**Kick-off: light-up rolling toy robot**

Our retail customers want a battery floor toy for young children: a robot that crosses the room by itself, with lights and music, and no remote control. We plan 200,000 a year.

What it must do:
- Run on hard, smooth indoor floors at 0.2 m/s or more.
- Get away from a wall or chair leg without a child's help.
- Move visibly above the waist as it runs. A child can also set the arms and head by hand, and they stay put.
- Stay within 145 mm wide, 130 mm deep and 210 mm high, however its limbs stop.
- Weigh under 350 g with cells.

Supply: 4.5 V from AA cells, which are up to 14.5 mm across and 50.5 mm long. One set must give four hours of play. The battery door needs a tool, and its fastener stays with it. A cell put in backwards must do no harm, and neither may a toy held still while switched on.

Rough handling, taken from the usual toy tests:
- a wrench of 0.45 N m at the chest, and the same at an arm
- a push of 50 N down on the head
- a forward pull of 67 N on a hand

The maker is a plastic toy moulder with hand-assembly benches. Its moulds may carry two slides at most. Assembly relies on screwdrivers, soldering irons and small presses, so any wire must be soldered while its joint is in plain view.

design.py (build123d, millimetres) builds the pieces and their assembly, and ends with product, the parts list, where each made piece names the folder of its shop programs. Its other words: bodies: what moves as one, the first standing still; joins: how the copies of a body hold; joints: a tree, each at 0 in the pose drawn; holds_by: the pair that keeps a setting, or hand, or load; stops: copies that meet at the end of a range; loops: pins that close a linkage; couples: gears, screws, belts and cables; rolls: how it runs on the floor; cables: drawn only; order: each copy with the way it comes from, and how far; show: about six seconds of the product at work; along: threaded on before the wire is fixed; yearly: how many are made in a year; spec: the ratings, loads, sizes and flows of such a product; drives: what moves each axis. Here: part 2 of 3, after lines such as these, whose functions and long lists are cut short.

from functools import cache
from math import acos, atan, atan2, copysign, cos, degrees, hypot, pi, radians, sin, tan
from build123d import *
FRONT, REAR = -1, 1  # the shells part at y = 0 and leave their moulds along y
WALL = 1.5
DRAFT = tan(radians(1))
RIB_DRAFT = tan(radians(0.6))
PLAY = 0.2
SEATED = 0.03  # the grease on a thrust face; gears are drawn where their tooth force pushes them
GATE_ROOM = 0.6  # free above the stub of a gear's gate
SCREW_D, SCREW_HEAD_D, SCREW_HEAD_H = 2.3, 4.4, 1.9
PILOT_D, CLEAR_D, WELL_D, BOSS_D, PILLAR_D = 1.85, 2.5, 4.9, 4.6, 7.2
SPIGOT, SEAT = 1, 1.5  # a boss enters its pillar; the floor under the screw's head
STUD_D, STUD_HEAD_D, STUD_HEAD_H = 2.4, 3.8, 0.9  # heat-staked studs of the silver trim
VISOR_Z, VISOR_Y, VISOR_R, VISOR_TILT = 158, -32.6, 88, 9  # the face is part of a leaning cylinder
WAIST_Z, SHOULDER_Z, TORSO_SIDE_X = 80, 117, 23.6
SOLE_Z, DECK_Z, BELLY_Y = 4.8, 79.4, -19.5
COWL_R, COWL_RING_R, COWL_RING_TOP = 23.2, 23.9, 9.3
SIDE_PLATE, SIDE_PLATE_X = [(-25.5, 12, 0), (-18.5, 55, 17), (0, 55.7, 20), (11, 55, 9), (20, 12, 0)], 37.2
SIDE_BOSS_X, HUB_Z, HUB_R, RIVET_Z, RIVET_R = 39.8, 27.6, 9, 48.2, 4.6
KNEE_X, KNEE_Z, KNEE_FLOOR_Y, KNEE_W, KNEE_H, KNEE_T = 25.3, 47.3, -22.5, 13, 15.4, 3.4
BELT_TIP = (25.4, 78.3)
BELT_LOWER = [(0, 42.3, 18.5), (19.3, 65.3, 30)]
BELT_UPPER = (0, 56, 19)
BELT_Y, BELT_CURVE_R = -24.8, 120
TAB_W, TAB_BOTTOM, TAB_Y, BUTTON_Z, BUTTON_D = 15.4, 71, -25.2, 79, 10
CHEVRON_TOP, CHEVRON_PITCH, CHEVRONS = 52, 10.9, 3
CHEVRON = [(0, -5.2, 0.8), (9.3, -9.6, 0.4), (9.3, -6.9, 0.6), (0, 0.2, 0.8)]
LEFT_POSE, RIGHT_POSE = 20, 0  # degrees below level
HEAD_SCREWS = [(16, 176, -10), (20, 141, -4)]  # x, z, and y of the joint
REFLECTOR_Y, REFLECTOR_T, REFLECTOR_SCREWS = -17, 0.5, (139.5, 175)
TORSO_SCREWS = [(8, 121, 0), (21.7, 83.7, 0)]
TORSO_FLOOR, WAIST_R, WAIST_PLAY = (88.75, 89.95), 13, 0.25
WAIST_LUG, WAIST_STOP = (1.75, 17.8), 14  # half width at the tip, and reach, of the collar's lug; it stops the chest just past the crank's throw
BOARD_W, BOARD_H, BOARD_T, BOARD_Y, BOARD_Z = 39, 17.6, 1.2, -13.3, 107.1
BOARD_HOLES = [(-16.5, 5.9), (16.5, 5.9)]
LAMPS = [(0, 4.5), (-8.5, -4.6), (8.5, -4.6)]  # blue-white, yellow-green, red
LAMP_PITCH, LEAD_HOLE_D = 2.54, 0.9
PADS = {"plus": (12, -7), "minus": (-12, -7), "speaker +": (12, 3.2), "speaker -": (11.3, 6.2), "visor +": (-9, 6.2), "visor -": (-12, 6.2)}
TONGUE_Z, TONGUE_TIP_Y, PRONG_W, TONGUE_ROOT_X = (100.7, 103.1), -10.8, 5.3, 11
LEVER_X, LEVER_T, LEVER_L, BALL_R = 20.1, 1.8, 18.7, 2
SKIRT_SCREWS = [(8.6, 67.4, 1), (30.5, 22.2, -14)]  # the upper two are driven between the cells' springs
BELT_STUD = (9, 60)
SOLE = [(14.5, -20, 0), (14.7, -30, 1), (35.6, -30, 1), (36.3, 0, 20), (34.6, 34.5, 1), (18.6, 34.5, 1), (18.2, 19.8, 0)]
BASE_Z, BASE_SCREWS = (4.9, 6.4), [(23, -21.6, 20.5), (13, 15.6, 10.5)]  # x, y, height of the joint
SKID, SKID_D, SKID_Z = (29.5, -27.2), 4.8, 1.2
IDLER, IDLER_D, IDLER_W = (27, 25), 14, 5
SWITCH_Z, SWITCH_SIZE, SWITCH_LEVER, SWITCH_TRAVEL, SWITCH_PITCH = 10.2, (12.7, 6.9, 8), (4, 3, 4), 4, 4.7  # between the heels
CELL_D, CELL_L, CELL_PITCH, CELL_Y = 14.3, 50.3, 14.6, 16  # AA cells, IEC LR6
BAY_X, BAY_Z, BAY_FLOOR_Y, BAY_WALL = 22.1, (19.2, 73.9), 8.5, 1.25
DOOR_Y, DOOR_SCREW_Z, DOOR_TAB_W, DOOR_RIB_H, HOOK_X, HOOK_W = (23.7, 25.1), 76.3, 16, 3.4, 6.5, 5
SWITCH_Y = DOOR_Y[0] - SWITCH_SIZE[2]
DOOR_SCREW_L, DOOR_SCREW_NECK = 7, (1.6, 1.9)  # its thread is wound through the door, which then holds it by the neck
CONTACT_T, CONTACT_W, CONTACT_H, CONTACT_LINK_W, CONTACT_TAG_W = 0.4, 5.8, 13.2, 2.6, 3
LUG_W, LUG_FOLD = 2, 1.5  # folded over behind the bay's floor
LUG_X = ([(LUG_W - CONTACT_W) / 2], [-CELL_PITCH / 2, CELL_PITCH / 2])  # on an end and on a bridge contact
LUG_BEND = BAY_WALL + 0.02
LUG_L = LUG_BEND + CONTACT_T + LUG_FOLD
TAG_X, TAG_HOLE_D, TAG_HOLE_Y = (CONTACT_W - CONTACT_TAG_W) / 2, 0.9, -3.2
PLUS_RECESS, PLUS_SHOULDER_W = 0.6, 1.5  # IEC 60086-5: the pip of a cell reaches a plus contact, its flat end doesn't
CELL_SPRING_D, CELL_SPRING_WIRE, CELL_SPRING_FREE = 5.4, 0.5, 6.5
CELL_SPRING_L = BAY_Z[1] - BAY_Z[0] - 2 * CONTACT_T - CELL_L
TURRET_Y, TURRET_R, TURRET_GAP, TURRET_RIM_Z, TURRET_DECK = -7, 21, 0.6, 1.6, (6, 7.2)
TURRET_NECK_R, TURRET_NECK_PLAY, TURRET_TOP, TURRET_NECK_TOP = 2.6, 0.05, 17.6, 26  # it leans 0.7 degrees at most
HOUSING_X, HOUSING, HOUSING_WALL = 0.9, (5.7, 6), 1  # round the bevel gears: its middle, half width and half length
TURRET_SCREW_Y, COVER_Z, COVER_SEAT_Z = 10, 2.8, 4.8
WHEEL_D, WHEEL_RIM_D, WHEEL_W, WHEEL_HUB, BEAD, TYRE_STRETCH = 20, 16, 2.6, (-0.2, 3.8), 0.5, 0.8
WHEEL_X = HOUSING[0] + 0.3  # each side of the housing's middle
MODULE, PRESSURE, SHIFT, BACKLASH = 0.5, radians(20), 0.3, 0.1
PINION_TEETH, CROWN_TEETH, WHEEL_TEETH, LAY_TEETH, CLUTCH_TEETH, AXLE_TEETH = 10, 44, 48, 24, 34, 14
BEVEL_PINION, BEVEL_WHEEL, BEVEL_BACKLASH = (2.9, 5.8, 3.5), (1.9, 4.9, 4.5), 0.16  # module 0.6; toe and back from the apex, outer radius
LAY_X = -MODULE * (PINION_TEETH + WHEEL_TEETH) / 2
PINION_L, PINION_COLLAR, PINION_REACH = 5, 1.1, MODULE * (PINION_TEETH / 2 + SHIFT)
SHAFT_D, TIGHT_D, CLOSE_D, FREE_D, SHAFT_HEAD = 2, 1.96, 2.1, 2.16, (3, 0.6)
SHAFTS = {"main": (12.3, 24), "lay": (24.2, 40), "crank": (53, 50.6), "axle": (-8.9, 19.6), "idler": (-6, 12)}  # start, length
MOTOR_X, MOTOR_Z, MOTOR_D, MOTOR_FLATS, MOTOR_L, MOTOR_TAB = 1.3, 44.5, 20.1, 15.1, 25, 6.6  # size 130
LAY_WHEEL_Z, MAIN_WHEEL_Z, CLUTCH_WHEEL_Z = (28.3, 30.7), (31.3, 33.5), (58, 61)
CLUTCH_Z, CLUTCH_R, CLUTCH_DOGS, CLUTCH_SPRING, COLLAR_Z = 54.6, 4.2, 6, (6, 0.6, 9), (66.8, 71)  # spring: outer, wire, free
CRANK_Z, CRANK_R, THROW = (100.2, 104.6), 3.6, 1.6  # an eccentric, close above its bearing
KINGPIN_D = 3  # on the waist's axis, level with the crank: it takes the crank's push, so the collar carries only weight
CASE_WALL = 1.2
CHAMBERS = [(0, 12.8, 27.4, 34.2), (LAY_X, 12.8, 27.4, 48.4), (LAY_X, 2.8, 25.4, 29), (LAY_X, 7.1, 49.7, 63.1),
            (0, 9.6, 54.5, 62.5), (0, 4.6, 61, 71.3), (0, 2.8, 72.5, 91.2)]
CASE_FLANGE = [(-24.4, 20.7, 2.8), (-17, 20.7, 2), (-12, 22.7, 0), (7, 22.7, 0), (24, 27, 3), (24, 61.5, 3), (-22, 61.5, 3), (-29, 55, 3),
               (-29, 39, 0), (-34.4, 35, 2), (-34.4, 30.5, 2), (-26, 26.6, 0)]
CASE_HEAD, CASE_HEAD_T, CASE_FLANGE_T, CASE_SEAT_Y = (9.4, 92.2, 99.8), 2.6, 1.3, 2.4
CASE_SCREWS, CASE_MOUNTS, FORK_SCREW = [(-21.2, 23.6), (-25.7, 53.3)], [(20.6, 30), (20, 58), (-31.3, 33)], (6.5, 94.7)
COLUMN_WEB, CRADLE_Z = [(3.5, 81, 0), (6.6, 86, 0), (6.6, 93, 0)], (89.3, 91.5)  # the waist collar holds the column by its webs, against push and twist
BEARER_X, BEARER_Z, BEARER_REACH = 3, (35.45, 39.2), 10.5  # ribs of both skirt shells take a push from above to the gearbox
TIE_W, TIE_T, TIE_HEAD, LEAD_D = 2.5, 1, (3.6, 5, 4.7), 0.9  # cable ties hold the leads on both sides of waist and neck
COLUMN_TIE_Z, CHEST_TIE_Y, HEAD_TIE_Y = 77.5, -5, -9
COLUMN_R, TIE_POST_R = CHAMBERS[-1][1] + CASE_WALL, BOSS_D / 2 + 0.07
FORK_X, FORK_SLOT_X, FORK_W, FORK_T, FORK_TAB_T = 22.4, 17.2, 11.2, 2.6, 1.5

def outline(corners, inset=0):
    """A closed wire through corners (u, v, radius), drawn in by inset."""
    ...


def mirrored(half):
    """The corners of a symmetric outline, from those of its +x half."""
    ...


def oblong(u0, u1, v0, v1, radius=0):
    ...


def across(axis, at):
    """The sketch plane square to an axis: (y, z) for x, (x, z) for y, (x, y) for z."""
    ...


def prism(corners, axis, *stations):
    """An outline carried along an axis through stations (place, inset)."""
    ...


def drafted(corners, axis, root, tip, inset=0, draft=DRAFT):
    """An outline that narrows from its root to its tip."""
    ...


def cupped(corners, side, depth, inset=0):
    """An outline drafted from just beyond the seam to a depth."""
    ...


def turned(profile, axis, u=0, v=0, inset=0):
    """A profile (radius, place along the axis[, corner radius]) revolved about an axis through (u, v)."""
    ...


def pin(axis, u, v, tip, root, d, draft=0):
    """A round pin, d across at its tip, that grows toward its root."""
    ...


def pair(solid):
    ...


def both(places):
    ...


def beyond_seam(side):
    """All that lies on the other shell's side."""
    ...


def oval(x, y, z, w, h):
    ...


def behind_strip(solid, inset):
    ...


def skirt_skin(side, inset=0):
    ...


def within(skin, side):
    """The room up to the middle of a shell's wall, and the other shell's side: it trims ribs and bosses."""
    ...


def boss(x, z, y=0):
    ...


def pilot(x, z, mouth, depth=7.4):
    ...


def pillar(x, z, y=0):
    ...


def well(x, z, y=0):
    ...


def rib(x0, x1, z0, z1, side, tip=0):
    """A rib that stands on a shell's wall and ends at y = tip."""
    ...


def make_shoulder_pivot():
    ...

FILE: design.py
# Skirt
def sole_opening(inset=0, low=SOLE_Z - 2, high=SOLE_Z + 3):
    return prism(mirrored(SOLE), "z", (low, inset), (high, inset))


def skirt_openings():
    return [sole_opening(), pin("z", 0, TURRET_Y, SOLE_Z - 2, SOLE_Z + 3, 2 * (TURRET_R + TURRET_GAP)), pin("z", 0, 0, 76, 94, 2 * (WAIST_R - WALL))]


def skirt_trim(side):
    """The greased waist collar, and the hub and rivet on each side."""
    low, high = TORSO_FLOOR[0] - 0.2, TORSO_FLOOR[1] + 0.4
    collar = turned([(0, 78), (WAIST_R + 2, 78), (WAIST_R + 2, low - 0.1), (WAIST_R, low), (WAIST_R, high), (WAIST_R + 2, high + 0.1),
                     (WAIST_R + 2, high + 1.4), (0, high + 1.7)], "z")
    x = SIDE_BOSS_X
    hub = turned([(0, x - 1), (HUB_R + 0.6, x - 1), (HUB_R - 1, x + 0.9), (HUB_R - 3, x + 1.05), (HUB_R - 3.5, x + 1.4), (0, x + 1.8)], "x", 0, HUB_Z)
    x = SIDE_PLATE_X - 1.2
    rivet = turned([(0, x - 0.8), (RIVET_R + 0.2, x - 0.8), (RIVET_R - 0.2, x + 1.3, 0.8), (0, x + 1.7)], "x", 0, RIVET_Z)
    return [collar] + pair(hub) + pair(rivet)


def base_pad(x, y, z, side):
    """A pad on the wall for a screw from below."""
    r = BOSS_D / 2 - 0.15
    return prism([(x - r - 0.3, y + side * 12, 0), (x - r, y - side * r, r - 0.2), (x + r, y - side * r, r - 0.2), (x + r + 0.3, y + side * 12, 0)], "z",
                 (z - 1, 0), (z + 10, 0)) & rib(x - 5, x + 5, z + 0.03, z + 8.4, side, y - side * 3)


def base_pilots(side, start=-1):
    x, y, z = BASE_SCREWS[side == REAR]
    return [pin("z", hand * x, y, z + 7.2, z + start, PILOT_D - 0.15, RIB_DRAFT) for hand in (1, -1)]


def bearers(side, root):
    return [drafted(oblong(x - 0.75, x + 0.75, *BEARER_Z, 0.4), "y", root, TURRET_Y + side * BEARER_REACH, 0, RIB_DRAFT) for x in (BEARER_X, -BEARER_X)]


def cradle(side):
    """Two gussets in the waist collar, which bear on the column's webs; the front ones have a lead-in and take in their edges."""
    inner, x, face, tip = COLUMN_R + 0.3, COLUMN_WEB[-1][0] + 0.15, TURRET_Y + side * (CASE_FLANGE_T + 0.12), TURRET_Y + 2
    jaw = [(x, face, 0), (x, tip - 0.7, 0), (x + 0.7, tip, 0), (WAIST_R, tip, 0)] if side == FRONT else [(x - 0.3, face, 0), (x + 2, 0.5, 0), (WAIST_R, 0.5, 0)]
    plan = [(inner - 0.2, side * WAIST_R, 0), (inner, face, 0), *jaw, (WAIST_R, side * WAIST_R, 0)]
    return pair(prism(plan, "z", (88, 0), (93, 0)) & rib(0, 15, *CRADLE_Z, side, TURRET_Y - side * 3) & pin("z", 0, 0, 88, 93, 2 * WAIST_R - WALL))


def make_skirt_front():
    x, y, z = BASE_SCREWS[0]
    with BuildPart() as shell:
        add(skirt_skin(FRONT))
        add(skirt_trim(FRONT))
        add(turned([(0, SOLE_Z + 0.35), (COWL_RING_R, SOLE_Z + 0.5), (COWL_RING_R, COWL_RING_TOP), (0, COWL_RING_TOP + 2)], "z", 0, TURRET_Y))
        for top in (CHEVRON_TOP - k * CHEVRON_PITCH for k in range(CHEVRONS)):
            add(behind_strip(drafted(mirrored([(u, top + v, r) for u, v, r in CHEVRON]), "y", -24, -29), -0.8))
        add([beyond_seam(FRONT), skirt_skin(FRONT, WALL)], mode=Mode.SUBTRACT)
        bosses = [boss(*joint) for joint in both(SKIRT_SCREWS)]
        add([feature & within(skirt_skin, FRONT) for feature in bosses + pair(base_pad(x, y, z, FRONT)) + bearers(FRONT, -26)])
        add([pilot(u, v, joint + SPIGOT, 17 + joint / 3) for u, v, joint in both(SKIRT_SCREWS)], mode=Mode.SUBTRACT)
        add([pin("y", u, v, -16, -28, STUD_D + 0.2) for u, v in both([BELT_STUD, (KNEE_X, KNEE_Z)]) + [(0, BUTTON_Z)]], mode=Mode.SUBTRACT)
        add(skirt_openings() + base_pilots(FRONT), mode=Mode.SUBTRACT)
        add(cradle(FRONT))
    return shell.part


def bay(inset=0):
    """The room for the cells; with a negative inset, its walls."""
    return drafted(oblong(-BAY_X, BAY_X, *BAY_Z), "y", DOOR_Y[0] + 0.3, BAY_FLOOR_Y + inset, inset - (DOOR_Y[0] + 0.3 - BAY_FLOOR_Y - inset) * RIB_DRAFT, RIB_DRAFT)


def door_outline():
    return mirrored([(BAY_X + 0.9, BAY_Z[0] - 0.2, 0.6), (BAY_X + 0.9, BAY_Z[1] + 0.7, 0.6), (DOOR_TAB_W / 2, BAY_Z[1] + 0.7, 1),
                     (DOOR_TAB_W / 2, DOOR_SCREW_Z + 2.7, 2)])


def hook_notches():
    return [prism(oblong(x - HOOK_W / 2 - PLAY, x + HOOK_W / 2 + PLAY, BAY_Z[0] - 2.2, BAY_Z[0]), "y", (6, -0.2), (DOOR_Y[0] + 0.1, 0))
            for x in (HOOK_X, -HOOK_X)]


CONTACTS = {"minus": (-CELL_PITCH, 1), "low bridge": (-CELL_PITCH / 2, 0), "high bridge": (CELL_PITCH / 2, 1), "plus": (CELL_PITCH, 0)}  # x, which end of the bay


def contact_slots():
    slots = []
    for name, (x, end) in CONTACTS.items():
        z = sorted((BAY_Z[end], BAY_Z[end] + (1 - 2 * end) * (CONTACT_T + PLAY)))
        for dx, width in [(dx, LUG_W) for dx in LUG_X[1]] if "bridge" in name else [(0, CONTACT_W)]:
            half = (width + PLAY) / 2
            slots.append(prism(oblong(x + dx - half, x + dx + half, z[0] + 0.01, z[1] - 0.01), "y", (6.5, 0), (BAY_FLOOR_Y + 0.5, 0)))
    return slots


CELLS = [(-CELL_PITCH, 0), (0, 1), (CELL_PITCH, 0)]  # x, and the end of the bay to which the plus pole points


def plus_shoulders():
    inner, top = (CONTACT_W + PLAY) / 2 + 0.05, BAY_FLOOR_Y + CONTACT_H - CONTACT_LINK_W - 0.3
    return [drafted(oblong(*sorted((x + hand * inner, x + hand * (inner + PLUS_SHOULDER_W))),
                           *sorted(BAY_Z[end] + (1 - 2 * end) * rise for rise in (-0.6, CONTACT_T + PLUS_RECESS + 0.08))), "y", BAY_FLOOR_Y - 0.2, top, 0, RIB_DRAFT)
            for x, end in CELLS for hand in (1, -1)]


def polarity_signs():
    """A plus and a minus, sunk in the floor under each cell."""
    bar, middle = oblong(-3, 3, -0.6, 0.6), sum(BAY_Z) / 2
    cross = mirrored([(0.6, -3, 0), (0.6, -0.6, 0), (3, -0.6, 0), (3, 0.6, 0), (0.6, 0.6, 0), (0.6, 3, 0)])
    return [Pos(x, 0, middle + way * (2 * end - 1) * 11) * drafted(sign, "y", BAY_FLOOR_Y + 0.5, BAY_FLOOR_Y - 0.3)
            for x, end in CELLS for sign, way in ((cross, 1), (bar, -1))]


def switch_outline(margin):
    length, width, _ = SWITCH_SIZE
    return oblong(-length / 2 - margin, length / 2 + margin, SWITCH_Z - width / 2 - margin, SWITCH_Z + width / 2 + margin)


def switch_pocket():
    """The switch slides in from the seam, and its lever stands out through the wall."""
    half_l, half_w = (SWITCH_LEVER[0] + SWITCH_TRAVEL + 1) / 2, (SWITCH_LEVER[1] + 1) / 2
    return [drafted(switch_outline(0.2), "y", SWITCH_Y, DOOR_Y[0], 0, RIB_DRAFT),
            drafted(oblong(-half_l, half_l, SWITCH_Z - half_w, SWITCH_Z + half_w, 0.5), "y", DOOR_Y[0] - 1, DOOR_Y[1] + 1)]


def gearbox_posts():
    """Three posts for the gearbox; webs brace the lower two against the bay."""
    (x0, z0), _, (x2, z2) = CASE_MOUNTS
    seat = TURRET_Y + CASE_FLANGE_T
    posts = [pin("y", x, z, seat, BAY_FLOOR_Y if abs(x) < BAY_X else 30, BOSS_D, RIB_DRAFT) for x, z in CASE_MOUNTS]
    gusset = prism([(x0, seat + 1, 0), (x0 - 2, seat + 1, 0), (x0 - 9, BAY_FLOOR_Y - 0.5, 0), (x0, BAY_FLOOR_Y - 0.5, 0)], "z", (z0 - 2, 0), (z0 + 2, 0))
    web = prism([(x2, seat + 3, 0), (x2 + 2, seat + 3, 0), (-BAY_X - 0.7, BAY_FLOOR_Y - 0.5, 0), (-BAY_X - 0.9, 30, 0), (x2, 30, 0)], "z", (z2 - 2, 0), (z2 + 2, 0))
    return posts + [plan & rib(-40, 40, z - 0.5, z + 0.5, REAR, seat) for plan, z in ((gusset, z0), (web, z2))]


def make_skirt_rear():
    x, y, z = BASE_SCREWS[1]
    axle_top = IDLER_D / 2 + SHAFT_D / 2 + 0.1
    with BuildPart() as shell:
        add(skirt_skin(REAR))
        add(skirt_trim(REAR))
        add(cupped(oblong(-BAY_X - 2.5, BAY_X + 2.5, BAY_Z[0] - 3.8, DECK_Z - 0.2, 1.5), REAR, DOOR_Y[1]))
        add(drafted(switch_outline(1.8), "y", SWITCH_Y + 5, DOOR_Y[1] - 0.05))
        (tip, reach), lean = WAIST_LUG, tan(radians(WAIST_STOP + 0.6))  # the lug's sides meet the drafted sides of its notch flat
        lug = prism(mirrored([(tip + (reach - WAIST_R + 1) * lean, WAIST_R - 1, 0), (tip, reach, 0)]), "z", (86, 0), (92, 0))
        add(lug & drafted(oblong(-5, 5, TORSO_FLOOR[0] - 1, TORSO_FLOOR[1] + 1), "y", WAIST_R - 1, reach, -0.05))
        add([beyond_seam(REAR), skirt_skin(REAR, WALL)], mode=Mode.SUBTRACT)
        add(bay(-BAY_WALL))
        joints = both(SKIRT_SCREWS)
        ledges = [rib(hand * (IDLER[0] + way * (IDLER_W / 2 + 0.8)), hand * (IDLER[0] + way * 13), axle_top, axle_top + 1.2, REAR, IDLER[1] - 2.5)
                  for hand in (1, -1) for way in (1, -1)]  # the idlers' axles bear up against them
        pocket = drafted(switch_outline(1.65), "y", DOOR_Y[0], SWITCH_Y + 1, 0, RIB_DRAFT)
        fittings = [pillar(*joint) for joint in joints] + pair(base_pad(x, y, z, REAR)) + ledges + [pocket, rib(-2.2, 2.2, BAY_Z[1] + 0.5, 80, REAR, 16.5)]
        add([feature & within(skirt_skin, REAR) for feature in fittings + gearbox_posts()] + bearers(REAR, BAY_FLOOR_Y - 0.5))
        add([bay(), drafted(door_outline(), "y", DOOR_Y[1] + 1, DOOR_Y[0], -0.05)] + hook_notches() + contact_slots(), mode=Mode.SUBTRACT)
        add(polarity_signs() + switch_pocket(), mode=Mode.SUBTRACT)
        add(plus_shoulders())
        add([drafted(oblong(u - 0.65, u + 0.65, 28, 63), "y", BAY_FLOOR_Y - 0.2, BAY_FLOOR_Y + 3.5) for u in (CELL_PITCH / 2, -CELL_PITCH / 2)])
        add([well(*joint) for joint in joints] + [pilot(u, v, TURRET_Y + CASE_FLANGE_T, -12 - 5 * (abs(u) > BAY_X)) for u, v in CASE_MOUNTS],
            mode=Mode.SUBTRACT)
        add([pilot(0, DOOR_SCREW_Z, DOOR_Y[0], 6.2)] + skirt_openings() + base_pilots(REAR), mode=Mode.SUBTRACT)
        add(cradle(REAR))
    return shell.part


def make_battery_door():
    (inner, outer), (low, high) = DOOR_Y, BAY_Z
    web = [(inner + 0.2, low + 1.2, 0), (inner - DOOR_RIB_H, low + 6, 0), (inner - DOOR_RIB_H, high - 3, 0), (inner + 0.2, high - 0.3, 0)]
    with BuildPart() as door:
        add(drafted(door_outline(), "y", inner, outer, PLAY))
        add(pair(drafted(oblong(HOOK_X - HOOK_W / 2, HOOK_X + HOOK_W / 2, low - 1.5, low + 2.3), "y", inner, inner - 1.3)))
        add(pair(prism(web, "x", (0, 0), (CELL_PITCH, 0)) & rib(CELL_PITCH / 2 - 0.6, CELL_PITCH / 2 + 0.6, low, high, REAR, inner - DOOR_RIB_H - 0.1)))  # between the cells
        add(pin("y", 0, DOOR_SCREW_Z, inner - 1, outer + 1, PILOT_D), mode=Mode.SUBTRACT)
    return door.part


def make_base():
    low, high = BASE_Z
    with BuildPart() as base:
        add(sole_opening(PLAY, low, high))
        add(prism(oblong(-6, 6, SWITCH_Y - 1.6, SWITCH_Y - 0.1), "z", (high - 0.2, 0), (SWITCH_Z - 1.3, 0.05), (SWITCH_Z - 0.9, 0.3)))  # keeps the switch in its pocket
        add(pin("z", 0, TURRET_Y, 0, 10, 2 * (TURRET_R + TURRET_GAP)), mode=Mode.SUBTRACT)
        for hand in (1, -1):
            add(turned([(0, SKID_Z), (SKID_D / 2 - 0.4, SKID_Z, 1.7), (SKID_D / 2, low + 0.2), (0, low + 0.2)], "z", hand * SKID[0], SKID[1]))
            add(pin("z", hand * SKID[0], SKID[1], SKID_Z + 1.6, high + 1, 1.5, 0.08), mode=Mode.SUBTRACT)
            for x, y, z in BASE_SCREWS:
                add(pin("z", hand * x, y, z, high - 0.2, PILLAR_D, RIB_DRAFT))
                add([pin("z", hand * x, y, z - SEAT, 0, WELL_D, RIB_DRAFT), pin("z", hand * x, y, z + 1, 0, CLEAR_D)], mode=Mode.SUBTRACT)
            x, y = hand * IDLER[0], IDLER[1]
            reach = SHAFTS["idler"][1] / 2 + 0.1
            add(drafted(oblong(x - reach - 1.1, x + reach + 1.1, y - 2.3, y + 2.3), "z", high - 0.2, IDLER_D / 2 + 0.9))
            window = oblong(x - IDLER_W / 2 - 0.3, x + IDLER_W / 2 + 0.3, y - IDLER_D / 2 - 0.6, y + IDLER_D / 2 + 0.6, 0.6)
            add(prism(window, "z", (0, 0), (10, 0)), mode=Mode.SUBTRACT)
            add(prism(oblong(y - FREE_D / 2, y + FREE_D / 2, IDLER_D / 2 - FREE_D / 2, 12, 1), "x", (x - reach, 0), (x + reach, 0)), mode=Mode.SUBTRACT)
    return base.part


# Silver trim. Each piece is drawn with its studs staked; staked=False gives it as moulded.
def stud(x, z, root, seat, staked):
    """A stud from y = root through a wall that begins at y = seat."""
    end = seat + WALL
    if staked:
        return pin("y", x, z, root, end, STUD_D) + pin("y", x, z, end, end + STUD_HEAD_H, STUD_HEAD_D)
    return pin("y", x, z, root, end + STUD_HEAD_H * (STUD_HEAD_D / STUD_D) ** 2, STUD_D)


def belt_hollow(root, floor):
    return drafted(mirrored([(0, 45.4, 16), (16.8, 65.6, 0.8), (15.6, 67.6, 0.8), (0, 53.6, 20)]), "y", root, floor)


def make_belt(staked=True):
    (_, low, low_r), (x, z, r) = BELT_LOWER
    tip_x, tip_z = BELT_TIP
    with BuildPart() as belt:
        add(Solid.make_loft([across("y", y) * outline(mirrored([
            (0, low + 3.4 * roll, low_r - roll), (x - 1.1 * roll, z + 0.8 * roll, r), (tip_x - 0.4 * roll, tip_z - 0.1 * roll, 0.3),
            (tip_x - 1.9 + 0.2 * roll, tip_z + 0.2 - 0.2 * roll, 0.3), (0, BELT_UPPER[1] - 0.8 * roll, BELT_UPPER[2])]))
            for y, roll in ((BELLY_Y, 0), (BELT_Y + 2, 0.2), (BELT_Y - 0.3, 1))], ruled=True))
        add(pin("z", 0, BELT_Y + BELT_CURVE_R, 40, 90, 2 * BELT_CURVE_R), mode=Mode.INTERSECT)
        add(belt_hollow(BELLY_Y + 1, BELT_Y + 2.6), mode=Mode.SUBTRACT)
        add([stud(x, z, BELT_Y + 2, BELLY_Y, staked) for x, z in both([BELT_STUD])])
    return belt.part


def knee_hollow(root):
    return Solid.make_loft([oval(0, y, 0, KNEE_W - inset, KNEE_H - inset) for y, inset in ((root, 3), (1.7 - KNEE_T, 3.3))])


def make_knee_disc(staked=True):
    with BuildPart() as disc:
        add(Solid.make_loft([oval(0, y, 0, KNEE_W - inset, KNEE_H - inset) for y, inset in ((0, 0), (0.6 - KNEE_T, 0.2), (-KNEE_T, 1.1))], ruled=True))
        for way in (1, -1):  # a shallow step above and below the middle bar
            add(prism(mirrored([(3.2, way * 3, 0), (8, way * 9.5, 0)]), "y", (-KNEE_T - 1, -0.5), (0.35 - KNEE_T, 0)), mode=Mode.SUBTRACT)
        add(knee_hollow(1), mode=Mode.SUBTRACT)
        add(stud(0, 0, 1 - KNEE_T, 0, staked))
    return disc.part


def make_belly_button(staked=True):
    r = BUTTON_D / 2
    with BuildPart() as button:
        add(turned([(0, 0), (r, 0), (r - 0.1, -1.8, 0.5), (r - 1.5, -1.8), (r - 2, -1.1), (r - 2.4, -1.7), (0, -1.9)], "y"))
        add(stud(0, 0, -0.5, 0, staked))
    return button.part


# Gearbox, with its seam at y = 0
def drum(x, r, low, high, side, wall=0):
    return pin("z", x, 0, low - 3, high + 3, 2 * (r + wall)) & cupped(oblong(x - 20, x + 20, low - wall, high + wall), side, 20)


def motor_bed(side, wall=0):
    low, high = MOTOR_Z - MOTOR_FLATS / 2 - 0.15, MOTOR_Z + MOTOR_FLATS / 2 + 0.15
    flats = oblong(MOTOR_X - 0.2 - wall, MOTOR_X + MOTOR_L + 0.2 + wall, low - 1.6 * wall, high + 1.6 * wall)
    return pin("x", 0, MOTOR_Z, -3, 32, MOTOR_D + 0.2 + 2 * wall) & cupped(flats, side, 20)


def pinion_room(side, wall=0):
    return cupped(oblong(-8, MOTOR_X - 1.4 + wall, 35 if wall else 38.5, CHAMBERS[1][3] + wall - 0.1), side, 6.5 + wall)


def gearbox_rooms(side):
    return [drum(*chamber, side) for chamber in CHAMBERS] + [motor_bed(side), pinion_room(side)]


def turret_neck(play=0):
    return pin("z", 0, 0, TURRET_NECK_TOP + 4 * play, TURRET_TOP - 0.5, 2 * (TURRET_NECK_R + play), RIB_DRAFT)


def gearbox_bores(side):
    (main, main_l), (lay, lay_l), (crank, crank_l) = (SHAFTS[name] for name in ("main", "lay", "crank"))
    return [pin("z", 0, 0, TURRET_TOP, main + main_l + 0.4, FREE_D), pin("z", LAY_X, 0, lay - 0.4, lay + lay_l + 1, FREE_D),
            pin("z", 0, 0, crank - 0.3, CASE_HEAD[2] + 1, FREE_D), turret_neck(TURRET_NECK_PLAY),
            pin("x", 0, MOTOR_Z, -2, 3, 6.2), cupped(oblong(MOTOR_L - 2, MOTOR_L + 4.5, MOTOR_Z - 3.4, MOTOR_Z + 3.4), side, MOTOR_TAB + 1.2)]


def gearbox_half(side):
    half, low, high = CASE_HEAD
    with BuildPart() as case:
        add([drum(*chamber, side, CASE_WALL) for chamber in CHAMBERS] + [motor_bed(side, CASE_WALL), pinion_room(side, CASE_WALL)])
        add([drum(0, TURRET_NECK_R + 1.6, TURRET_TOP + SEATED, 27, side), drum(LAY_X, 2.6, 22.6, 25, side), drum(0, 2.5, 51.6, 54, side)])
        add([cupped(CASE_FLANGE, side, CASE_FLANGE_T), cupped(mirrored(COLUMN_WEB), side, CASE_FLANGE_T)])
        add(cupped(oblong(-half, half, low, high, 1), side, CASE_HEAD_T))
        add([pin("y", x, z, side * CASE_HEAD_T, 0, BOSS_D + 0.2) for x, z in both([FORK_SCREW])])
        add([beyond_seam(side)] + gearbox_rooms(side), mode=Mode.SUBTRACT)
        add(rib(-3.5, 2, CHAMBERS[0][3] + 0.1, 36.8, side) & (drum(*CHAMBERS[1], side, 0.5) + pinion_room(side, 0.5)))  # the main shaft's upper bearing
        add(gearbox_bores(side) + [pin("y", x, z, -3, 3, CLEAR_D) for x, z in CASE_MOUNTS], mode=Mode.SUBTRACT)
    return case.part


CASE_JOINTS = CASE_SCREWS + both([FORK_SCREW])


def make_gearbox_front():
    x, z = CASE_SCREWS[0]
    with BuildPart() as case:
        add(gearbox_half(FRONT))
        add([pin("y", x, z, -8, -1, BOSS_D - 0.2, RIB_DRAFT) for x, z in CASE_JOINTS])
        add(drafted(oblong(x - 2.1, x + 2.1, z, CHAMBERS[1][2] - 0.4), "y", -1, -7.9))  # ties the lower boss to the chamber
        add([pilot(x, z, 0, 7.1) for x, z in CASE_JOINTS], mode=Mode.SUBTRACT)
        add([pin("y", x, z, -1, 0.7, 3.6) - pilot(x, z, 0) for x, z in CASE_SCREWS])  # they locate the halves
        window = oblong(MOTOR_FUSE[0] - 3.7, MOTOR_FUSE[0] + 3.7, MOTOR_Z - 3.7, MOTOR_Z + 3.7, 0.5)
        add(prism(window, "y", (-8, 0), (-13, -0.1)), mode=Mode.SUBTRACT)  # the motor's fuse lies on the can in it
    return case.part


def make_gearbox_rear():
    with BuildPart() as case:
        add(gearbox_half(REAR))
        add([pin("y", x, z, CASE_SEAT_Y, 1, BOSS_D + 0.6) for x, z in CASE_SCREWS])
        add([pin("y", x, z, -1, 4, CLEAR_D) for x, z in CASE_JOINTS] + [pin("y", x, z, -1, 0.8, 3.7) for x, z in CASE_SCREWS], mode=Mode.SUBTRACT)
    return case.part


def fork_holes(length=0):
    y = TURRET_Y + CASE_HEAD_T
    return [pin("y", x, z, y, y + FORK_TAB_T + length, CLEAR_D) for x, z in both([FORK_SCREW])]


def make_arm_fork():
    y, top, slot, inner = TURRET_Y + CASE_HEAD_T, CASE_HEAD[2], BALL_R + 0.1, CASE_HEAD[0] + 0.2
    plan = mirrored([(inner, y, 0), (inner + 2, -FORK_W / 2, 0), (FORK_X, -FORK_W / 2, 1.5), (FORK_X, -slot, 0.5), (FORK_SLOT_X, -slot, 1), (FORK_SLOT_X, slot, 1),
                     (FORK_X, slot, 0.5), (FORK_X, FORK_W / 2, 1.5), (FORK_SLOT_X - 3, FORK_W / 2, 2), (inner - 3, 2.6, 2)])
    with BuildPart() as fork:
        add(drafted(plan, "z", top - FORK_T, top, 0, 0))
        add(prism(oblong(-inner, inner, y, y + FORK_TAB_T), "z", (CASE_HEAD[1] + 0.4, 0.04), (top - FORK_T, 0)))
        add(turned([(0, top), (KINGPIN_D / 2, top), (KINGPIN_D / 2 - 0.03, TONGUE_Z[1] + 0.7, 0.4), (0, TONGUE_Z[1] + 0.7)], "z"))
        add(fork_holes(), mode=Mode.SUBTRACT)
    return fork.part


# Gears
def tooth_angle(teeth, shift, radius, backlash=BACKLASH):
    """Half the angle that an involute tooth takes up at a radius."""
    pitch_r = MODULE * teeth / 2
    slant = acos(min(pitch_r * cos(PRESSURE) / radius, 1))
    thickness = MODULE * (pi / 2 + 2 * shift * tan(PRESSURE)) - backlash / 2
    return thickness / (2 * pitch_r) + tan(PRESSURE) - PRESSURE - tan(slant) + slant


def toothed(teeth, shift, z, radius=lambda r: r, cone=0, backlash=BACKLASH):
    """The outline of involute teeth at z, one of them on +x. On a cone they have the form of the back cone's spur gear."""
    form = teeth / cos(cone)
    pitch_r = MODULE * form / 2
    root, tip = pitch_r - MODULE * (1.25 - shift), pitch_r + MODULE * (1 + shift)
    start = max(root, pitch_r * cos(PRESSURE))
    spot = lambda k, hand, r: Vector(radius(r), 0, z).rotate(Axis.Z, degrees(2 * pi * k / teeth + hand * tooth_angle(form, shift, r, backlash) / cos(cone)))
    edges = []
    for k in range(teeth):
        for hand in (-1, 1):
            edges.append(Edge.make_three_point_arc(*(spot(k, hand, r) for r in (start, (start + tip) / 2, tip))))
            edges += [Edge.make_line(spot(k, hand, root), spot(k, hand, start))] if start > root else []
        edges += [Edge.make_line(spot(k, -1, tip), spot(k, 1, tip)), Edge.make_line(spot(k, 1, root), spot(k + 1, -1, root))]
    return Wire(edges)


def spur(teeth, shift, low, high):
    return Solid.extrude(Face(toothed(teeth, shift, low)), (0, 0, high - low))


def bevel(teeth, mate, shift, toe, back, outer_r):
    """Straight bevel teeth with their apex at the origin, from z = toe to back."""
    cone, slant = atan(teeth / mate), MODULE * hypot(teeth, mate) / 2
    sections = [toothed(teeth, shift, z, lambda r: z * tan(cone + atan(r / slant - tan(cone))), cone, BEVEL_BACKLASH) for z in (toe, back)]
    return Solid.make_loft(sections, ruled=True) & pin("z", 0, 0, toe - 1, back + 1, 2 * outer_r - 0.06, RIB_DRAFT)


def crown(teeth, rim):
    """A disc with teeth on its face, out to rim x the pitch radius; its pitch plane is z = 0, and a gap lies on +x."""
    pitch_r, root, sections = MODULE * teeth / 2, -1.3 * MODULE, []
    for r in (pitch_r * 0.985, pitch_r * rim):
        rolling = r * PINION_TEETH / teeth
        slope = tan(acos(MODULE * PINION_TEETH / 2 * cos(PRESSURE) / rolling))
        half = lambda z: pi * r / teeth - rolling * tooth_angle(PINION_TEETH, SHIFT, rolling) - BACKLASH * 0.8 - (z - PINION_REACH + rolling) * slope
        sections.append(across("x", r) * outline(mirrored([(half(z), z, 0) for z in (root - 0.02, MODULE)])))
    tooth = Solid.make_loft(sections, ruled=True)
    return pin("z", 0, 0, root, root - 1.3, 2 * pitch_r * rim + 0.2) + [tooth.rotate(Axis.Z, 360 * (k + 0.5) / teeth) for k in range(teeth)]


def bore(low, high, d):
    """A shaft's hole, with a lead-in at each end."""
    r = d / 2
    return turned([(0, low), (r + 0.25, low), (r, low + 0.3), (r, high - 0.3), (r + 0.25, high), (0, high)], "z")


def web_pocket(teeth, hub_r, face, depth):
    """Thins a wheel between hub and rim."""
    rim = MODULE * (teeth / 2 - 4)
    return turned([(hub_r, face), (rim, face), (rim - 0.2, face - depth), (hub_r + 0.2, face - depth)], "z")


def make_pinion():
    with BuildPart() as gear:
        add([spur(PINION_TEETH, SHIFT, 0, PINION_L), pin("z", 0, 0, PINION_COLLAR, 0, 2 * (PINION_REACH + MODULE) + 0.1)])  # the collar hoops the press fit
        add(bore(0, PINION_L, TIGHT_D), mode=Mode.SUBTRACT)
    return gear.part


def make_crown_gear():
    plane, low, top = MOTOR_Z - PINION_REACH, LAY_WHEEL_Z[1] + SEATED, CHAMBERS[1][3] - GATE_ROOM
    with BuildPart() as gear:
        add(Pos(0, 0, plane) * crown(CROWN_TEETH, 1.11))
        add([pin("z", 0, 0, MAIN_WHEEL_Z[1] + 1.2, plane - 1, 6.4, DRAFT), pin("z", 0, 0, top, plane - 1, 4.4, DRAFT)])
        add(spur(PINION_TEETH, SHIFT, MAIN_WHEEL_Z[0], MAIN_WHEEL_Z[1] + 1.2).rotate(Axis.Z, 180 / PINION_TEETH))
        add(pin("z", 0, 0, low, MAIN_WHEEL_Z[0], 3.9))  # it stands on the lay wheel's hub, inside the gate
        add(bore(low, top, CLOSE_D), mode=Mode.SUBTRACT)
    return gear.part


def make_main_gear():
    (low, high), foot_z = MAIN_WHEEL_Z, CHAMBERS[0][2] + 0.15
    with BuildPart() as gear:
        add([spur(WHEEL_TEETH, -SHIFT, low, high), spur(PINION_TEETH, SHIFT, foot_z + 0.4, low), pin("z", 0, 0, foot_z, foot_z + 0.4, 3.9)])
        add([web_pocket(WHEEL_TEETH, 3.3, high, 1), bore(foot_z, high, TIGHT_D)], mode=Mode.SUBTRACT)
    return gear.part


def make_lay_wheel():
    (low, high), foot_d = LAY_WHEEL_Z, 4.6
    foot_z = CHAMBERS[2][2] + foot_d / 2 * DRAFT + SEATED
    with BuildPart() as gear:
        add([spur(WHEEL_TEETH, -SHIFT, low, high), pin("z", 0, 0, foot_z, low, foot_d, DRAFT)])
        add([web_pocket(WHEEL_TEETH, 3.5, high, 1.2), bore(foot_z, high, TIGHT_D)], mode=Mode.SUBTRACT)
    return gear.part


def make_lay_pinion():
    low, high = CLUTCH_WHEEL_Z[0] - 0.3, CHAMBERS[3][3] - 0.4
    with BuildPart() as gear:
        add(spur(LAY_TEETH, 0, low, high))
        add([web_pocket(LAY_TEETH, 2.2, high, 3.4), bore(low, high, TIGHT_D)], mode=Mode.SUBTRACT)
    return gear.part


def clutch_dogs(flank_play=0, end_play=0):
    z = CLUTCH_WHEEL_Z[0]
    dog = prism(mirrored([(1, z - 0.1, 0), (0.2, z + 0.7, 0)]), "x", (2.2 - end_play, -flank_play), (CLUTCH_R - 0.2 + end_play, -flank_play))
    return [dog.rotate(Axis.Z, 360 * k / CLUTCH_DOGS) for k in range(CLUTCH_DOGS)]


def make_clutch_half():
    with BuildPart() as half:
        add(turned([(0, CLUTCH_Z), (2.4, CLUTCH_Z), (2.5, CLUTCH_Z + 1.6), (CLUTCH_R, CLUTCH_Z + 1.8), (CLUTCH_R, CLUTCH_WHEEL_Z[0]), (0, CLUTCH_WHEEL_Z[0])], "z"))
        add(clutch_dogs())
        add(bore(CLUTCH_Z, CLUTCH_WHEEL_Z[0], TIGHT_D), mode=Mode.SUBTRACT)
    return half.part


def make_clutch_wheel():
    low, high = CLUTCH_WHEEL_Z
    with BuildPart() as gear:
        add([spur(CLUTCH_TEETH, 0, low, high), pin("z", 0, 0, high + 1.5, high, 4.4, DRAFT)])
        add(clutch_dogs(0.03, 0.3), mode=Mode.SUBTRACT)  # the dogs' corners swing clear of the pockets' ends
        add([web_pocket(CLUTCH_TEETH, 4, high, 1.2), bore(low, high + 1.5, FREE_D)], mode=Mode.SUBTRACT)
    return gear.part

def make_spring_collar():
    low, high = COLLAR_Z
    with BuildPart() as collar:
        add(turned([(0, low - 1.5), (2.15, low - 1.5), (2.2, low), (3.8, low), (3.8, low + 1.4), (2.5, low + 1.6), (2.4, high), (0, high)], "z"))
        add(bore(low - 1.5, high, TIGHT_D), mode=Mode.SUBTRACT)
    return collar.part


def make_crank():
    (low, high), floor = CRANK_Z, sum(SHAFTS["crank"])
    with BuildPart() as crank:
        add(turned([(0, low), (CRANK_R, low), (CRANK_R - 0.045, high, 0.4), (0, high)], "z", 0, -THROW))
        add(turned([(0, low), (TIGHT_D / 2 + 0.25, low), (TIGHT_D / 2, low + 0.3), (TIGHT_D / 2, floor), (0, floor)], "z"), mode=Mode.SUBTRACT)
        add(pin("z", 0, 0.1 - 2 * THROW, floor - 0.2, low, 2, DRAFT), mode=Mode.SUBTRACT)  # cored
    return crank.part


def make_shaft(name):
    """Steel wire. The press sets each hub to a depth stop; the knurls under them are rolled on, and drawn plain"""
    with BuildPart() as shaft:
        Cylinder(SHAFT_D / 2, SHAFTS[name][1], align=(Align.CENTER, Align.CENTER, Align.MIN))
        chamfer(shaft.edges().filter_by(GeomType.CIRCLE), 0.25)
    return shaft.part


def make_main_shaft():
    d, height = SHAFT_HEAD
    with BuildPart() as shaft:
        add(make_shaft("main"))
        add(turned([(0, 0), (d / 2, 0, 0.2), (d / 2, height), (0, height)], "z"))  # the pinion is pressed down to this head, and the turret hangs on it
    return shaft.part


def make_layshaft():
    return make_shaft("lay")


def make_crank_shaft():
    return make_shaft("crank")


def make_wheel_axle():
    return make_shaft("axle")


def make_idler_axle():
    return make_shaft("idler")


def coil(outer, wire, length):
    with BuildPart() as spring:
        with BuildSketch():
            Circle(outer / 2)
            Circle(outer / 2 - wire, mode=Mode.SUBTRACT)
        extrude(amount=length)
    return spring.part


def make_clutch_spring():
    return coil(*CLUTCH_SPRING[:2], COLLAR_Z[0] - CLUTCH_WHEEL_Z[1])


HOUSING_OUTLINE = oblong(HOUSING_X - HOUSING[0], HOUSING_X + HOUSING[0], -HOUSING[1], HOUSING[1], 1.5)
HOUSING_ROOF = WHEEL_D / 2 + BEVEL_PINION[1] + GATE_ROOM
COVER_SCREWS = [(HOUSING_X, way * TURRET_SCREW_Y) for way in (1, -1)]


def turret_rooms():
    low, reach, seat = TURRET_DECK[0], HOUSING[0] + 0.1, WHEEL_D / 2 + SHAFT_D / 2 + SEATED
    under_deck = turned([(0, 0), (TURRET_R - 1.1, 0), (TURRET_R - 1.4, low), (0, low)], "z")
    notch = [(-FREE_D / 2 - 0.04, low - 1, 0), (FREE_D / 2 + 0.04, low - 1, 0), (CLOSE_D / 2, seat, 1), (-CLOSE_D / 2, seat, 1)]
    return [under_deck, drafted(HOUSING_OUTLINE, "z", low - 1, HOUSING_ROOF, HOUSING_WALL - 0.08, RIB_DRAFT),
            prism(notch, "x", (HOUSING_X - reach, 0), (HOUSING_X + reach, 0))]


def make_turret():
    (low, high), roof = TURRET_DECK, TURRET_TOP - 0.2
    with BuildPart() as turret:
        add(turned([(0, TURRET_RIM_Z), (TURRET_R, TURRET_RIM_Z), (TURRET_R - 0.3, high, 0.8), (0, high)], "z"))
        add(drafted(HOUSING_OUTLINE, "z", high - 0.1, roof, 0, RIB_DRAFT))
        add([pin("z", 0, 0, TURRET_TOP, roof - 0.2, 2 * TURRET_NECK_R + 1.6), turret_neck()])
        chamfer(turret.edges().group_by(Axis.Z)[-1], 0.3)
        add(turret_rooms(), mode=Mode.SUBTRACT)
        add(pin("z", 0, 0, HOUSING_ROOF - GATE_ROOM + SEATED, HOUSING_ROOF + 0.2, 3.9))  # the pinion's thrust face, inside its gate
        for x, y in COVER_SCREWS:
            add(pin("z", x, y, 14.6, high - 0.5, BOSS_D - 0.1, RIB_DRAFT))
            add(pin("z", x, y, 13.5, 0, PILOT_D - 0.15, RIB_DRAFT), mode=Mode.SUBTRACT)
        well_outline = oblong(HOUSING[0] + 0.05, WHEEL_X + WHEEL_HUB[1] + 0.3, -WHEEL_D / 2 - 0.5, WHEEL_D / 2 + 0.5, 0.5)
        add([Pos(HOUSING_X, 0, 0) * hole for hole in pair(prism(well_outline, "z", (low - 1, 0), (high + 1, 0)))], mode=Mode.SUBTRACT)
        add(pin("z", 0, 0, 15, 28, CLOSE_D), mode=Mode.SUBTRACT)
    return turret.part


def make_wheel_cover():
    top, (x, y) = TURRET_DECK[0], HOUSING
    with BuildPart() as cover:
        add(drafted(oblong(HOUSING_X - x, HOUSING_X + x, -y - 1.5, y + 1.5, 1.5), "z", top, COVER_Z + 1, 0.05))
        add([pin("z", u, v, COVER_Z, top, PILLAR_D, DRAFT) for u, v in COVER_SCREWS])
        tongues = pair(drafted(oblong(x - HOUSING_WALL, x - 0.1, -0.98, 0.98), "z", top - 0.1, (WHEEL_D - FREE_D) / 2))  # they close the axle's notches
        add([Pos(HOUSING_X, 0, 0) * tongue for tongue in tongues])
        add(drafted(HOUSING_OUTLINE, "z", top + 0.01, COVER_Z + 2.1, HOUSING_WALL + 0.01), mode=Mode.SUBTRACT)
        for u, v in COVER_SCREWS:
            add([pin("z", u, v, COVER_SEAT_Z, 0, WELL_D, DRAFT), pin("z", u, v, top + 1, 0, CLEAR_D)], mode=Mode.SUBTRACT)
    return cover.part


def make_turret_pinion():
    toe, back, _ = BEVEL_PINION
    with BuildPart() as gear:
        add(bevel(PINION_TEETH, AXLE_TEETH, SHIFT, *BEVEL_PINION))
        add(turned([(0, toe), (TIGHT_D / 2 + 0.1, toe), (TIGHT_D / 2, toe + 0.3), (TIGHT_D / 2, back), (0, back)], "z"), mode=Mode.SUBTRACT)
    return gear.part


def make_axle_crown():
    (toe, back, _), nose = BEVEL_WHEEL, -1
    thrust = HOUSING_X + HOUSING[0] - HOUSING_WALL - SEATED
    with BuildPart() as gear:
        add(bevel(AXLE_TEETH, PINION_TEETH, -SHIFT, *BEVEL_WHEEL).rotate(Axis.Z, 180 / AXLE_TEETH))
        add([pin("z", 0, 0, nose, toe + 1, 3.96, RIB_DRAFT), pin("z", 0, 0, thrust, back, 4.2)])
        add(bore(nose, thrust, TIGHT_D), mode=Mode.SUBTRACT)
    return gear.part


def rim_bead(r):
    """The ring round the rim that keeps the tyre on."""
    return [(r, WHEEL_W / 2 - 0.8), (r + BEAD, WHEEL_W / 2), (r, WHEEL_W / 2 + 0.8)]


def make_drive_wheel():
    r, (inner, outer) = WHEEL_RIM_D / 2, WHEEL_HUB
    with BuildPart() as wheel:
        add(turned([(0, inner), (2.3, inner), (2.4, 0), (r, 0), *rim_bead(r), (r, WHEEL_W - 0.3), (r - 0.3, WHEEL_W), (r - 1.3, WHEEL_W), (r - 1.4, 1.4),
                    (2.4, 1.4), (2.3, outer), (0, outer)], "z"))
        add(bore(inner, outer, TIGHT_D), mode=Mode.SUBTRACT)
    return wheel.part


def make_tyre():
    r = (WHEEL_RIM_D - TYRE_STRETCH) / 2  # its bore as moulded, its tread as it runs
    with BuildPart() as tyre:
        add(turned([(r, 0, 0.3), (WHEEL_D / 2, 0, 1.1), (WHEEL_D / 2, WHEEL_W, 1.1), (r, WHEEL_W, 0.3)] + rim_bead(r)[::-1], "z"))
    return tyre.part


def make_idler():
    r, half = IDLER_D / 2, IDLER_W / 2
    face = [(2.3, half), (2.45, 0.8), (r - 1.7, 0.8), (r - 1.6, half - 0.3), (r - 0.3, half - 0.3, 0.6)]
    with BuildPart() as wheel:
        add(turned([(0, half), *face, (r, 0), *((p[0], -p[1], *p[2:]) for p in reversed(face)), (0, -half)], "z"))
        add(bore(-half, half, FREE_D), mode=Mode.SUBTRACT)
    return wheel.part


# Electrics
def contact_outline(bridge, lug_l):
    """A plate in the flat, standing on y = 0: two legs with a lug each and a link above, or one leg with a lug and the solder tag."""
    half, x = CONTACT_W / 2, LUG_X[bridge][-1]
    lug = [(x - LUG_W / 2, -lug_l, 0), (x + LUG_W / 2, -lug_l, 0), (x + LUG_W / 2, 0, 0)]
    if bridge:
        return mirrored([(x - half, CONTACT_H - CONTACT_LINK_W, 0.3), (x - half, 0, 0.4), (x - LUG_W / 2, 0, 0), *lug, (x + half, 0, 0.4), (x + half, CONTACT_H, 1.5)])
    return lug + [(half - CONTACT_TAG_W, 0, 0), (half - CONTACT_TAG_W, -5, 0.6), (half, -5, 0.6), (half, CONTACT_H, 1.5), (-half, CONTACT_H, 1.5)]


def contact(bridge, staked):
    """A rigid plate that lies on the bay's end wall; staked=False gives it as stamped."""
    back, top = -LUG_BEND - CONTACT_T, CONTACT_T + LUG_FOLD
    fold = [(-1, 0, 0), (back, 0, 0.4), (back, top, 0), (-LUG_BEND, top, 0), (-LUG_BEND, CONTACT_T, 0), (-1, CONTACT_T, 0)]
    with BuildPart() as plate:
        with BuildSketch():
            add(Face(outline(contact_outline(bridge, 1 if staked else LUG_L))))
            if not bridge:
                with Locations((TAG_X, TAG_HOLE_Y)):
                    Circle(TAG_HOLE_D / 2, mode=Mode.SUBTRACT)
        extrude(amount=CONTACT_T, dir=(0, 0, 1))
        if staked:
            add([prism(fold, "x", (x - LUG_W / 2, 0), (x + LUG_W / 2, 0)) for x in LUG_X[bridge]])
    return plate.part


def make_bridge_contact(staked=True):
    return contact(True, staked)


def make_end_contact(staked=True):
    return contact(False, staked)


def make_cell_spring():
    return coil(CELL_SPRING_D, CELL_SPRING_WIRE, CELL_SPRING_L)


def make_board():
    with BuildPart() as board:
        with BuildSketch():
            Rectangle(BOARD_W, BOARD_H)
            with Locations(*BOARD_HOLES):
                Circle(CLEAR_D / 2, mode=Mode.SUBTRACT)
            with Locations(*LAMPS):
                with GridLocations(LAMP_PITCH, 0, 2, 1):
                    Circle(LEAD_HOLE_D / 2, mode=Mode.SUBTRACT)
            with Locations(*PADS.values()):
                Circle(LEAD_HOLE_D / 2, mode=Mode.SUBTRACT)
        extrude(amount=BOARD_T)
    return board.part


# Bought parts
def make_screw(length):
    with BuildPart() as screw:
        add(turned([(0, -length), (0.25, -length), (SCREW_D / 2, 1.84 - length), (SCREW_D / 2, 0), (SCREW_HEAD_D / 2, 0), (SCREW_HEAD_D / 2, 1.1),
                    (1.45, SCREW_HEAD_H), (0, SCREW_HEAD_H)], "z"))
        with BuildSketch(Plane.XY.offset(SCREW_HEAD_H)):
            Rectangle(2.4, 0.5)
            Rectangle(0.5, 2.4)
        extrude(amount=-1.1, mode=Mode.SUBTRACT)
    return screw.part


def make_captive_screw():
    neck_d, neck_l = DOOR_SCREW_NECK
    with BuildPart() as screw:
        add(make_screw(DOOR_SCREW_L))
        add(turned(oblong(neck_d / 2, SCREW_D, -neck_l, 0), "z"), mode=Mode.SUBTRACT)
    return screw.part


def make_o_ring(bore_d, cord=1.5):
    with BuildPart() as ring:
        Torus((bore_d + cord) / 2, cord / 2)
    return ring.part


def make_cell():
    r = CELL_D / 2
    with BuildPart() as cell:
        add(turned([(0, 0), (r - 0.4, 0), (r, 0.5), (r, 48.6), (r - 0.4, 49.1), (2.55, 49.1), (2.55, CELL_L), (0, CELL_L)], "z"))
    return cell.part


def make_lamp(d=5, length=8.6):
    with BuildPart() as lamp:
        add(turned([(0, 0), (d / 2 + 0.4, 0), (d / 2 + 0.4, 1), (d / 2, 1), (d / 2, length, d / 2 - 0.1), (0, length)], "z"))
        with GridLocations(LAMP_PITCH, 0, 2, 1):
            Cylinder(0.3, 2.4, align=(Align.CENTER, Align.CENTER, Align.MAX))
    return lamp.part


def make_motor():
    with BuildPart() as motor:
        for inset, top, length in ((0, 0, MOTOR_L - 5), (0.5, 5 - MOTOR_L, 5)):  # can and end cap
            with BuildSketch(Plane.XY.offset(top)):
                Circle(MOTOR_D / 2 - inset)
                Rectangle(MOTOR_D + 1, MOTOR_FLATS - 2 * inset, mode=Mode.INTERSECT)
            extrude(amount=-length)
        fillet(motor.faces().sort_by(Axis.Z)[-1].edges(), 0.9)
        add([pin("z", 0, 0, 1.6, 0, 6.1), pin("z", 0, 0, -MOTOR_L - 1.5, -MOTOR_L, 6.1)])
        add(pin("z", 0, 0, 2, -2.6, SHAFT_D + 0.04), mode=Mode.SUBTRACT)
        with Locations((-MOTOR_TAB, 0, -MOTOR_L), (MOTOR_TAB, 0, -MOTOR_L)):
            Box(0.4, 2, 3, align=(Align.CENTER, Align.CENTER, Align.MAX))
    return motor.part


def make_motor_shaft():
    with BuildPart() as shaft:
        add(pin("z", 0, 0, 9, -2.5, SHAFT_D))
        chamfer(shaft.edges().group_by(Axis.Z)[-1], 0.2)
    return shaft.part


def make_capacitor():
    with BuildPart() as disc:
        add(turned([(0, -0.9), (2.3, -0.9, 0.6), (2.3, 0.9, 0.6), (0, 0.9)], "z"))
        add(pin("x", 0, 0.3, 0.2 - MOTOR_TAB, MOTOR_TAB - 0.2, 0.5))
    return disc.part


def make_fuse():
    with BuildPart() as fuse:
        add(turned([(0, -1.2), (3.3, -1.2, 0.8), (3.3, 1.2, 0.8), (0, 1.2)], "z"))
        add([pin("y", x, 0, 8, 1, 0.5) for x in (-2.5, 2.5)])
    return fuse.part


def cable_tie(r):
    """Drawn tight round a post and the leads that lie on its +y side."""
    loop = mirrored([(r, -r, r - 0.05), (r, r + LEAD_D + 0.1, r - 1.9)])
    with BuildPart() as tie:
        add(prism(loop, "z", (-TIE_W / 2, -TIE_T), (TIE_W / 2, -TIE_T)))
        with Locations((r + 0.1, 0, 0)):
            Box(*TIE_HEAD, align=(Align.MIN, Align.CENTER, Align.CENTER))
        add(prism(loop, "z", (-3, -0.02), (3, -0.02)), mode=Mode.SUBTRACT)
    return tie.part


def make_column_tie():
    return cable_tie(COLUMN_R)


def make_lead_tie():
    return cable_tie(TIE_POST_R)


def make_switch_body():
    length, width, height = SWITCH_SIZE
    with BuildPart() as body:
        with Locations((0, 0, height / 2)):
            Box(length - 0.4, width - 0.4, height)
        with Locations((0, 0, height / 2 + 0.4)):
            Box(length, width, height - 0.8)
        with Locations((0, 0, height)):
            Box(SWITCH_LEVER[0] + SWITCH_TRAVEL + 0.2, SWITCH_LEVER[1] + 0.2, 2, mode=Mode.SUBTRACT)
        with Locations((0, 0, -1.2)):
            with GridLocations(SWITCH_PITCH, 0, 3, 1):
                Box(1.2, 0.4, 4)
    return body.part


def make_switch_lever():
    with BuildPart() as lever:
        with Locations((-SWITCH_TRAVEL / 2, 0, SWITCH_SIZE[2] - 0.95)):
            Box(*SWITCH_LEVER[:2], SWITCH_LEVER[2] + 0.95, align=(Align.CENTER, Align.CENTER, Align.MIN))
    return lever.part


def make_speaker():
    with BuildPart() as speaker:
        add(turned([(14, 0), (14, -1.1), (11.7, -1.1), (11.4, -3.1), (6.75, -3.1), (6.75, -5, 0.5), (0, -5),
                    (0, -0.8), (4.9, -1.8), (10, -0.5), (12, -0.5), (12, 0)], "z"))
        with Locations((0, -8.9, -3.1)):
            Box(5.2, 3.6, 0.8, align=(Align.CENTER, Align.CENTER, Align.MAX))  # terminals
    return speaker.part


# Places
TO_REAR, TO_FRONT, TO_FLOOR, TO_LEFT, TO_RIGHT = Rot(-90, 0, 0), Rot(90, 0, 0), Rot(180, 0, 0), Rot(0, 90, 0), Rot(0, -90, 0)  # where a piece's z points
AXLE_Z, IDLER_Z = WHEEL_D / 2, IDLER_D / 2
MAIN, LAY, AXLE = Pos(0, TURRET_Y, 0), Pos(LAY_X, TURRET_Y, 0), Pos(0, TURRET_Y, AXLE_Z)
MOTOR = Pos(MOTOR_X, TURRET_Y, MOTOR_Z) * TO_RIGHT * Rot(0, 0, 90)
SHOULDERS = Pos(0, 0, SHOULDER_Z)
LEFT_ARM, RIGHT_ARM = SHOULDERS * Rot(LEFT_POSE, 0, 0), SHOULDERS * Rot(RIGHT_POSE, 0, 0)
BOARD = Pos(0, BOARD_Y, BOARD_Z) * TO_FRONT
REFLECTOR = Pos(0, REFLECTOR_Y + REFLECTOR_T, VISOR_Z) * TO_FRONT
SWITCH_PLACE = Pos(0, SWITCH_Y, SWITCH_Z) * TO_REAR * Rot(0, 0, 180)
CELL_LOW, CELL_HIGH = BAY_Z[0] + CONTACT_T, BAY_Z[1] - CONTACT_T
FUSE = (CELL_PITCH + TAG_X + 2.5, -2.5, CELL_LOW + 0.25)
MOTOR_FUSE = (17, TURRET_Y - MOTOR_D / 2 - 1.2, MOTOR_Z)  # against the motor's can, its legs down
CHEST_POST, HEAD_POST = TORSO_SCREWS[0][:2], HEAD_SCREWS[1][:2]  # the bosses that the leads are tied to


def from_rear(x, z, joint=0):
    return Pos(x, joint + SPIGOT + SEAT, z) * TO_REAR


def contact_place(name):
    x, end = CONTACTS[name]
    return Pos(x, BAY_FLOOR_Y, (BAY_Z[0], CELL_HIGH)[end])


if __name__ == "__main__":
    short_screw, screw, long_screw = make_screw(6), make_screw(8), make_screw(10)
    pivot, lamp, ear_lamp, cell, cell_spring = make_shoulder_pivot(), make_lamp(), make_lamp(3, 5.3), make_cell(), make_cell_spring()
    knee_disc, wheel, tyre, idler, idler_axle = make_knee_disc(), make_drive_wheel(), make_tyre(), make_idler(), make_idler_axle()
    bridge_contact, end_contact, arm_ring = make_bridge_contact(), make_end_contact(), make_o_ring(7)
    lead_tie, fuse = make_lead_tie(), make_fuse()
    assembly = Compound(children=[
        Location() * make_skirt_rear(),  # Skirt rear-1
        Location() * make_skirt_front(),  # Skirt front-1
        Location() * make_belt(),  # Belt-1
        *[Pos(x, KNEE_FLOOR_Y, z) * knee_disc for x, z in both([(KNEE_X, KNEE_Z)])],  # Knee disc
        Pos(0, TAB_Y, BUTTON_Z) * make_belly_button(),  # Belly button-1
        *[from_rear(*joint) * screw for joint in both(SKIRT_SCREWS)],  # Skirt screw
        Location() * make_base(),  # Base-1
        *[Pos(hand * x, y, z - SEAT) * TO_FLOOR * screw for x, y, z in BASE_SCREWS for hand in (1, -1)],  # Base screw
        *[Pos(x, y, IDLER_Z) * TO_LEFT * idler for x, y in both([IDLER])],  # Idler
        *[Pos(x + SHAFTS["idler"][0], y, IDLER_Z) * TO_LEFT * idler_axle for x, y in both([IDLER])],  # Idler axle
        SWITCH_PLACE * make_switch_body(),  # Switch-1
        SWITCH_PLACE * make_switch_lever(),  # Switch lever-1
        *[contact_place(name) * end_contact for name in ("plus", "minus")],  # End contact
        *[contact_place(name) * bridge_contact for name in ("low bridge", "high bridge")],  # Bridge contact
        *[Pos(k * CELL_PITCH, CELL_Y, CELL_LOW + abs(k) * CELL_L) * cell_spring for k in (-1, 0, 1)],  # Cell spring
        *[Pos(k * CELL_PITCH, CELL_Y, CELL_LOW + (CELL_L if k else CELL_SPRING_L)) * Rot(180 * k, 0, 0) * cell for k in (-1, 0, 1)],  # Cell
        Pos(FUSE) * fuse,  # Fuse-1
        Location() * make_battery_door(),  # Battery door-1
        Pos(0, DOOR_Y[1], DOOR_SCREW_Z) * TO_REAR * make_captive_screw(),  # Door screw-1
        MAIN * make_gearbox_front(),  # Gearbox front-1
        MAIN * make_gearbox_rear(),  # Gearbox rear-1
        *[MAIN * Pos(x, CASE_SEAT_Y, z) * TO_REAR * screw for x, z in CASE_SCREWS],  # Gearbox screw
        *[MAIN * Pos(x, -CASE_FLANGE_T, z) * TO_FRONT * screw for x, z in CASE_MOUNTS],  # Mount screw
        Location() * make_arm_fork(),  # Arm fork-1
        *[MAIN * Pos(x, CASE_HEAD_T + FORK_TAB_T, z) * TO_REAR * long_screw for x, z in both([FORK_SCREW])],  # Fork screw
        MAIN * Pos(0, 0, COLUMN_TIE_Z) * make_column_tie(),  # Column tie-1
        MOTOR * make_motor(),  # Motor-1
        MOTOR * make_motor_shaft(),  # Motor shaft-1
        MOTOR * Pos(0, 0, -MOTOR_L - 2.8) * make_capacitor(),  # Capacitor-1
        Pos(MOTOR_FUSE) * TO_REAR * fuse,  # Motor fuse-1
        MOTOR * Pos(0, 0, 1.9) * Rot(0, 0, 90) * make_pinion(),  # Pinion-1
        LAY * make_crown_gear(),  # Crown gear-1
        MAIN * Pos(0, 0, SHAFTS["main"][0]) * make_main_shaft(),  # Main shaft-1
        MAIN * make_main_gear(),  # Main gear-1
        AXLE * make_turret_pinion(),  # Turret pinion-1
        LAY * Pos(0, 0, SHAFTS["lay"][0]) * make_layshaft(),  # Layshaft-1
        LAY * Rot(0, 0, 180 / WHEEL_TEETH) * make_lay_wheel(),  # Lay wheel-1
        LAY * Rot(0, 0, 180 / LAY_TEETH) * make_lay_pinion(),  # Lay pinion-1
        MAIN * Pos(0, 0, SHAFTS["crank"][0]) * make_crank_shaft(),  # Crank shaft-1
        MAIN * make_clutch_half(),  # Clutch half-1
        MAIN * make_clutch_wheel(),  # Clutch wheel-1
        MAIN * Pos(0, 0, CLUTCH_WHEEL_Z[1]) * make_clutch_spring(),  # Clutch spring-1
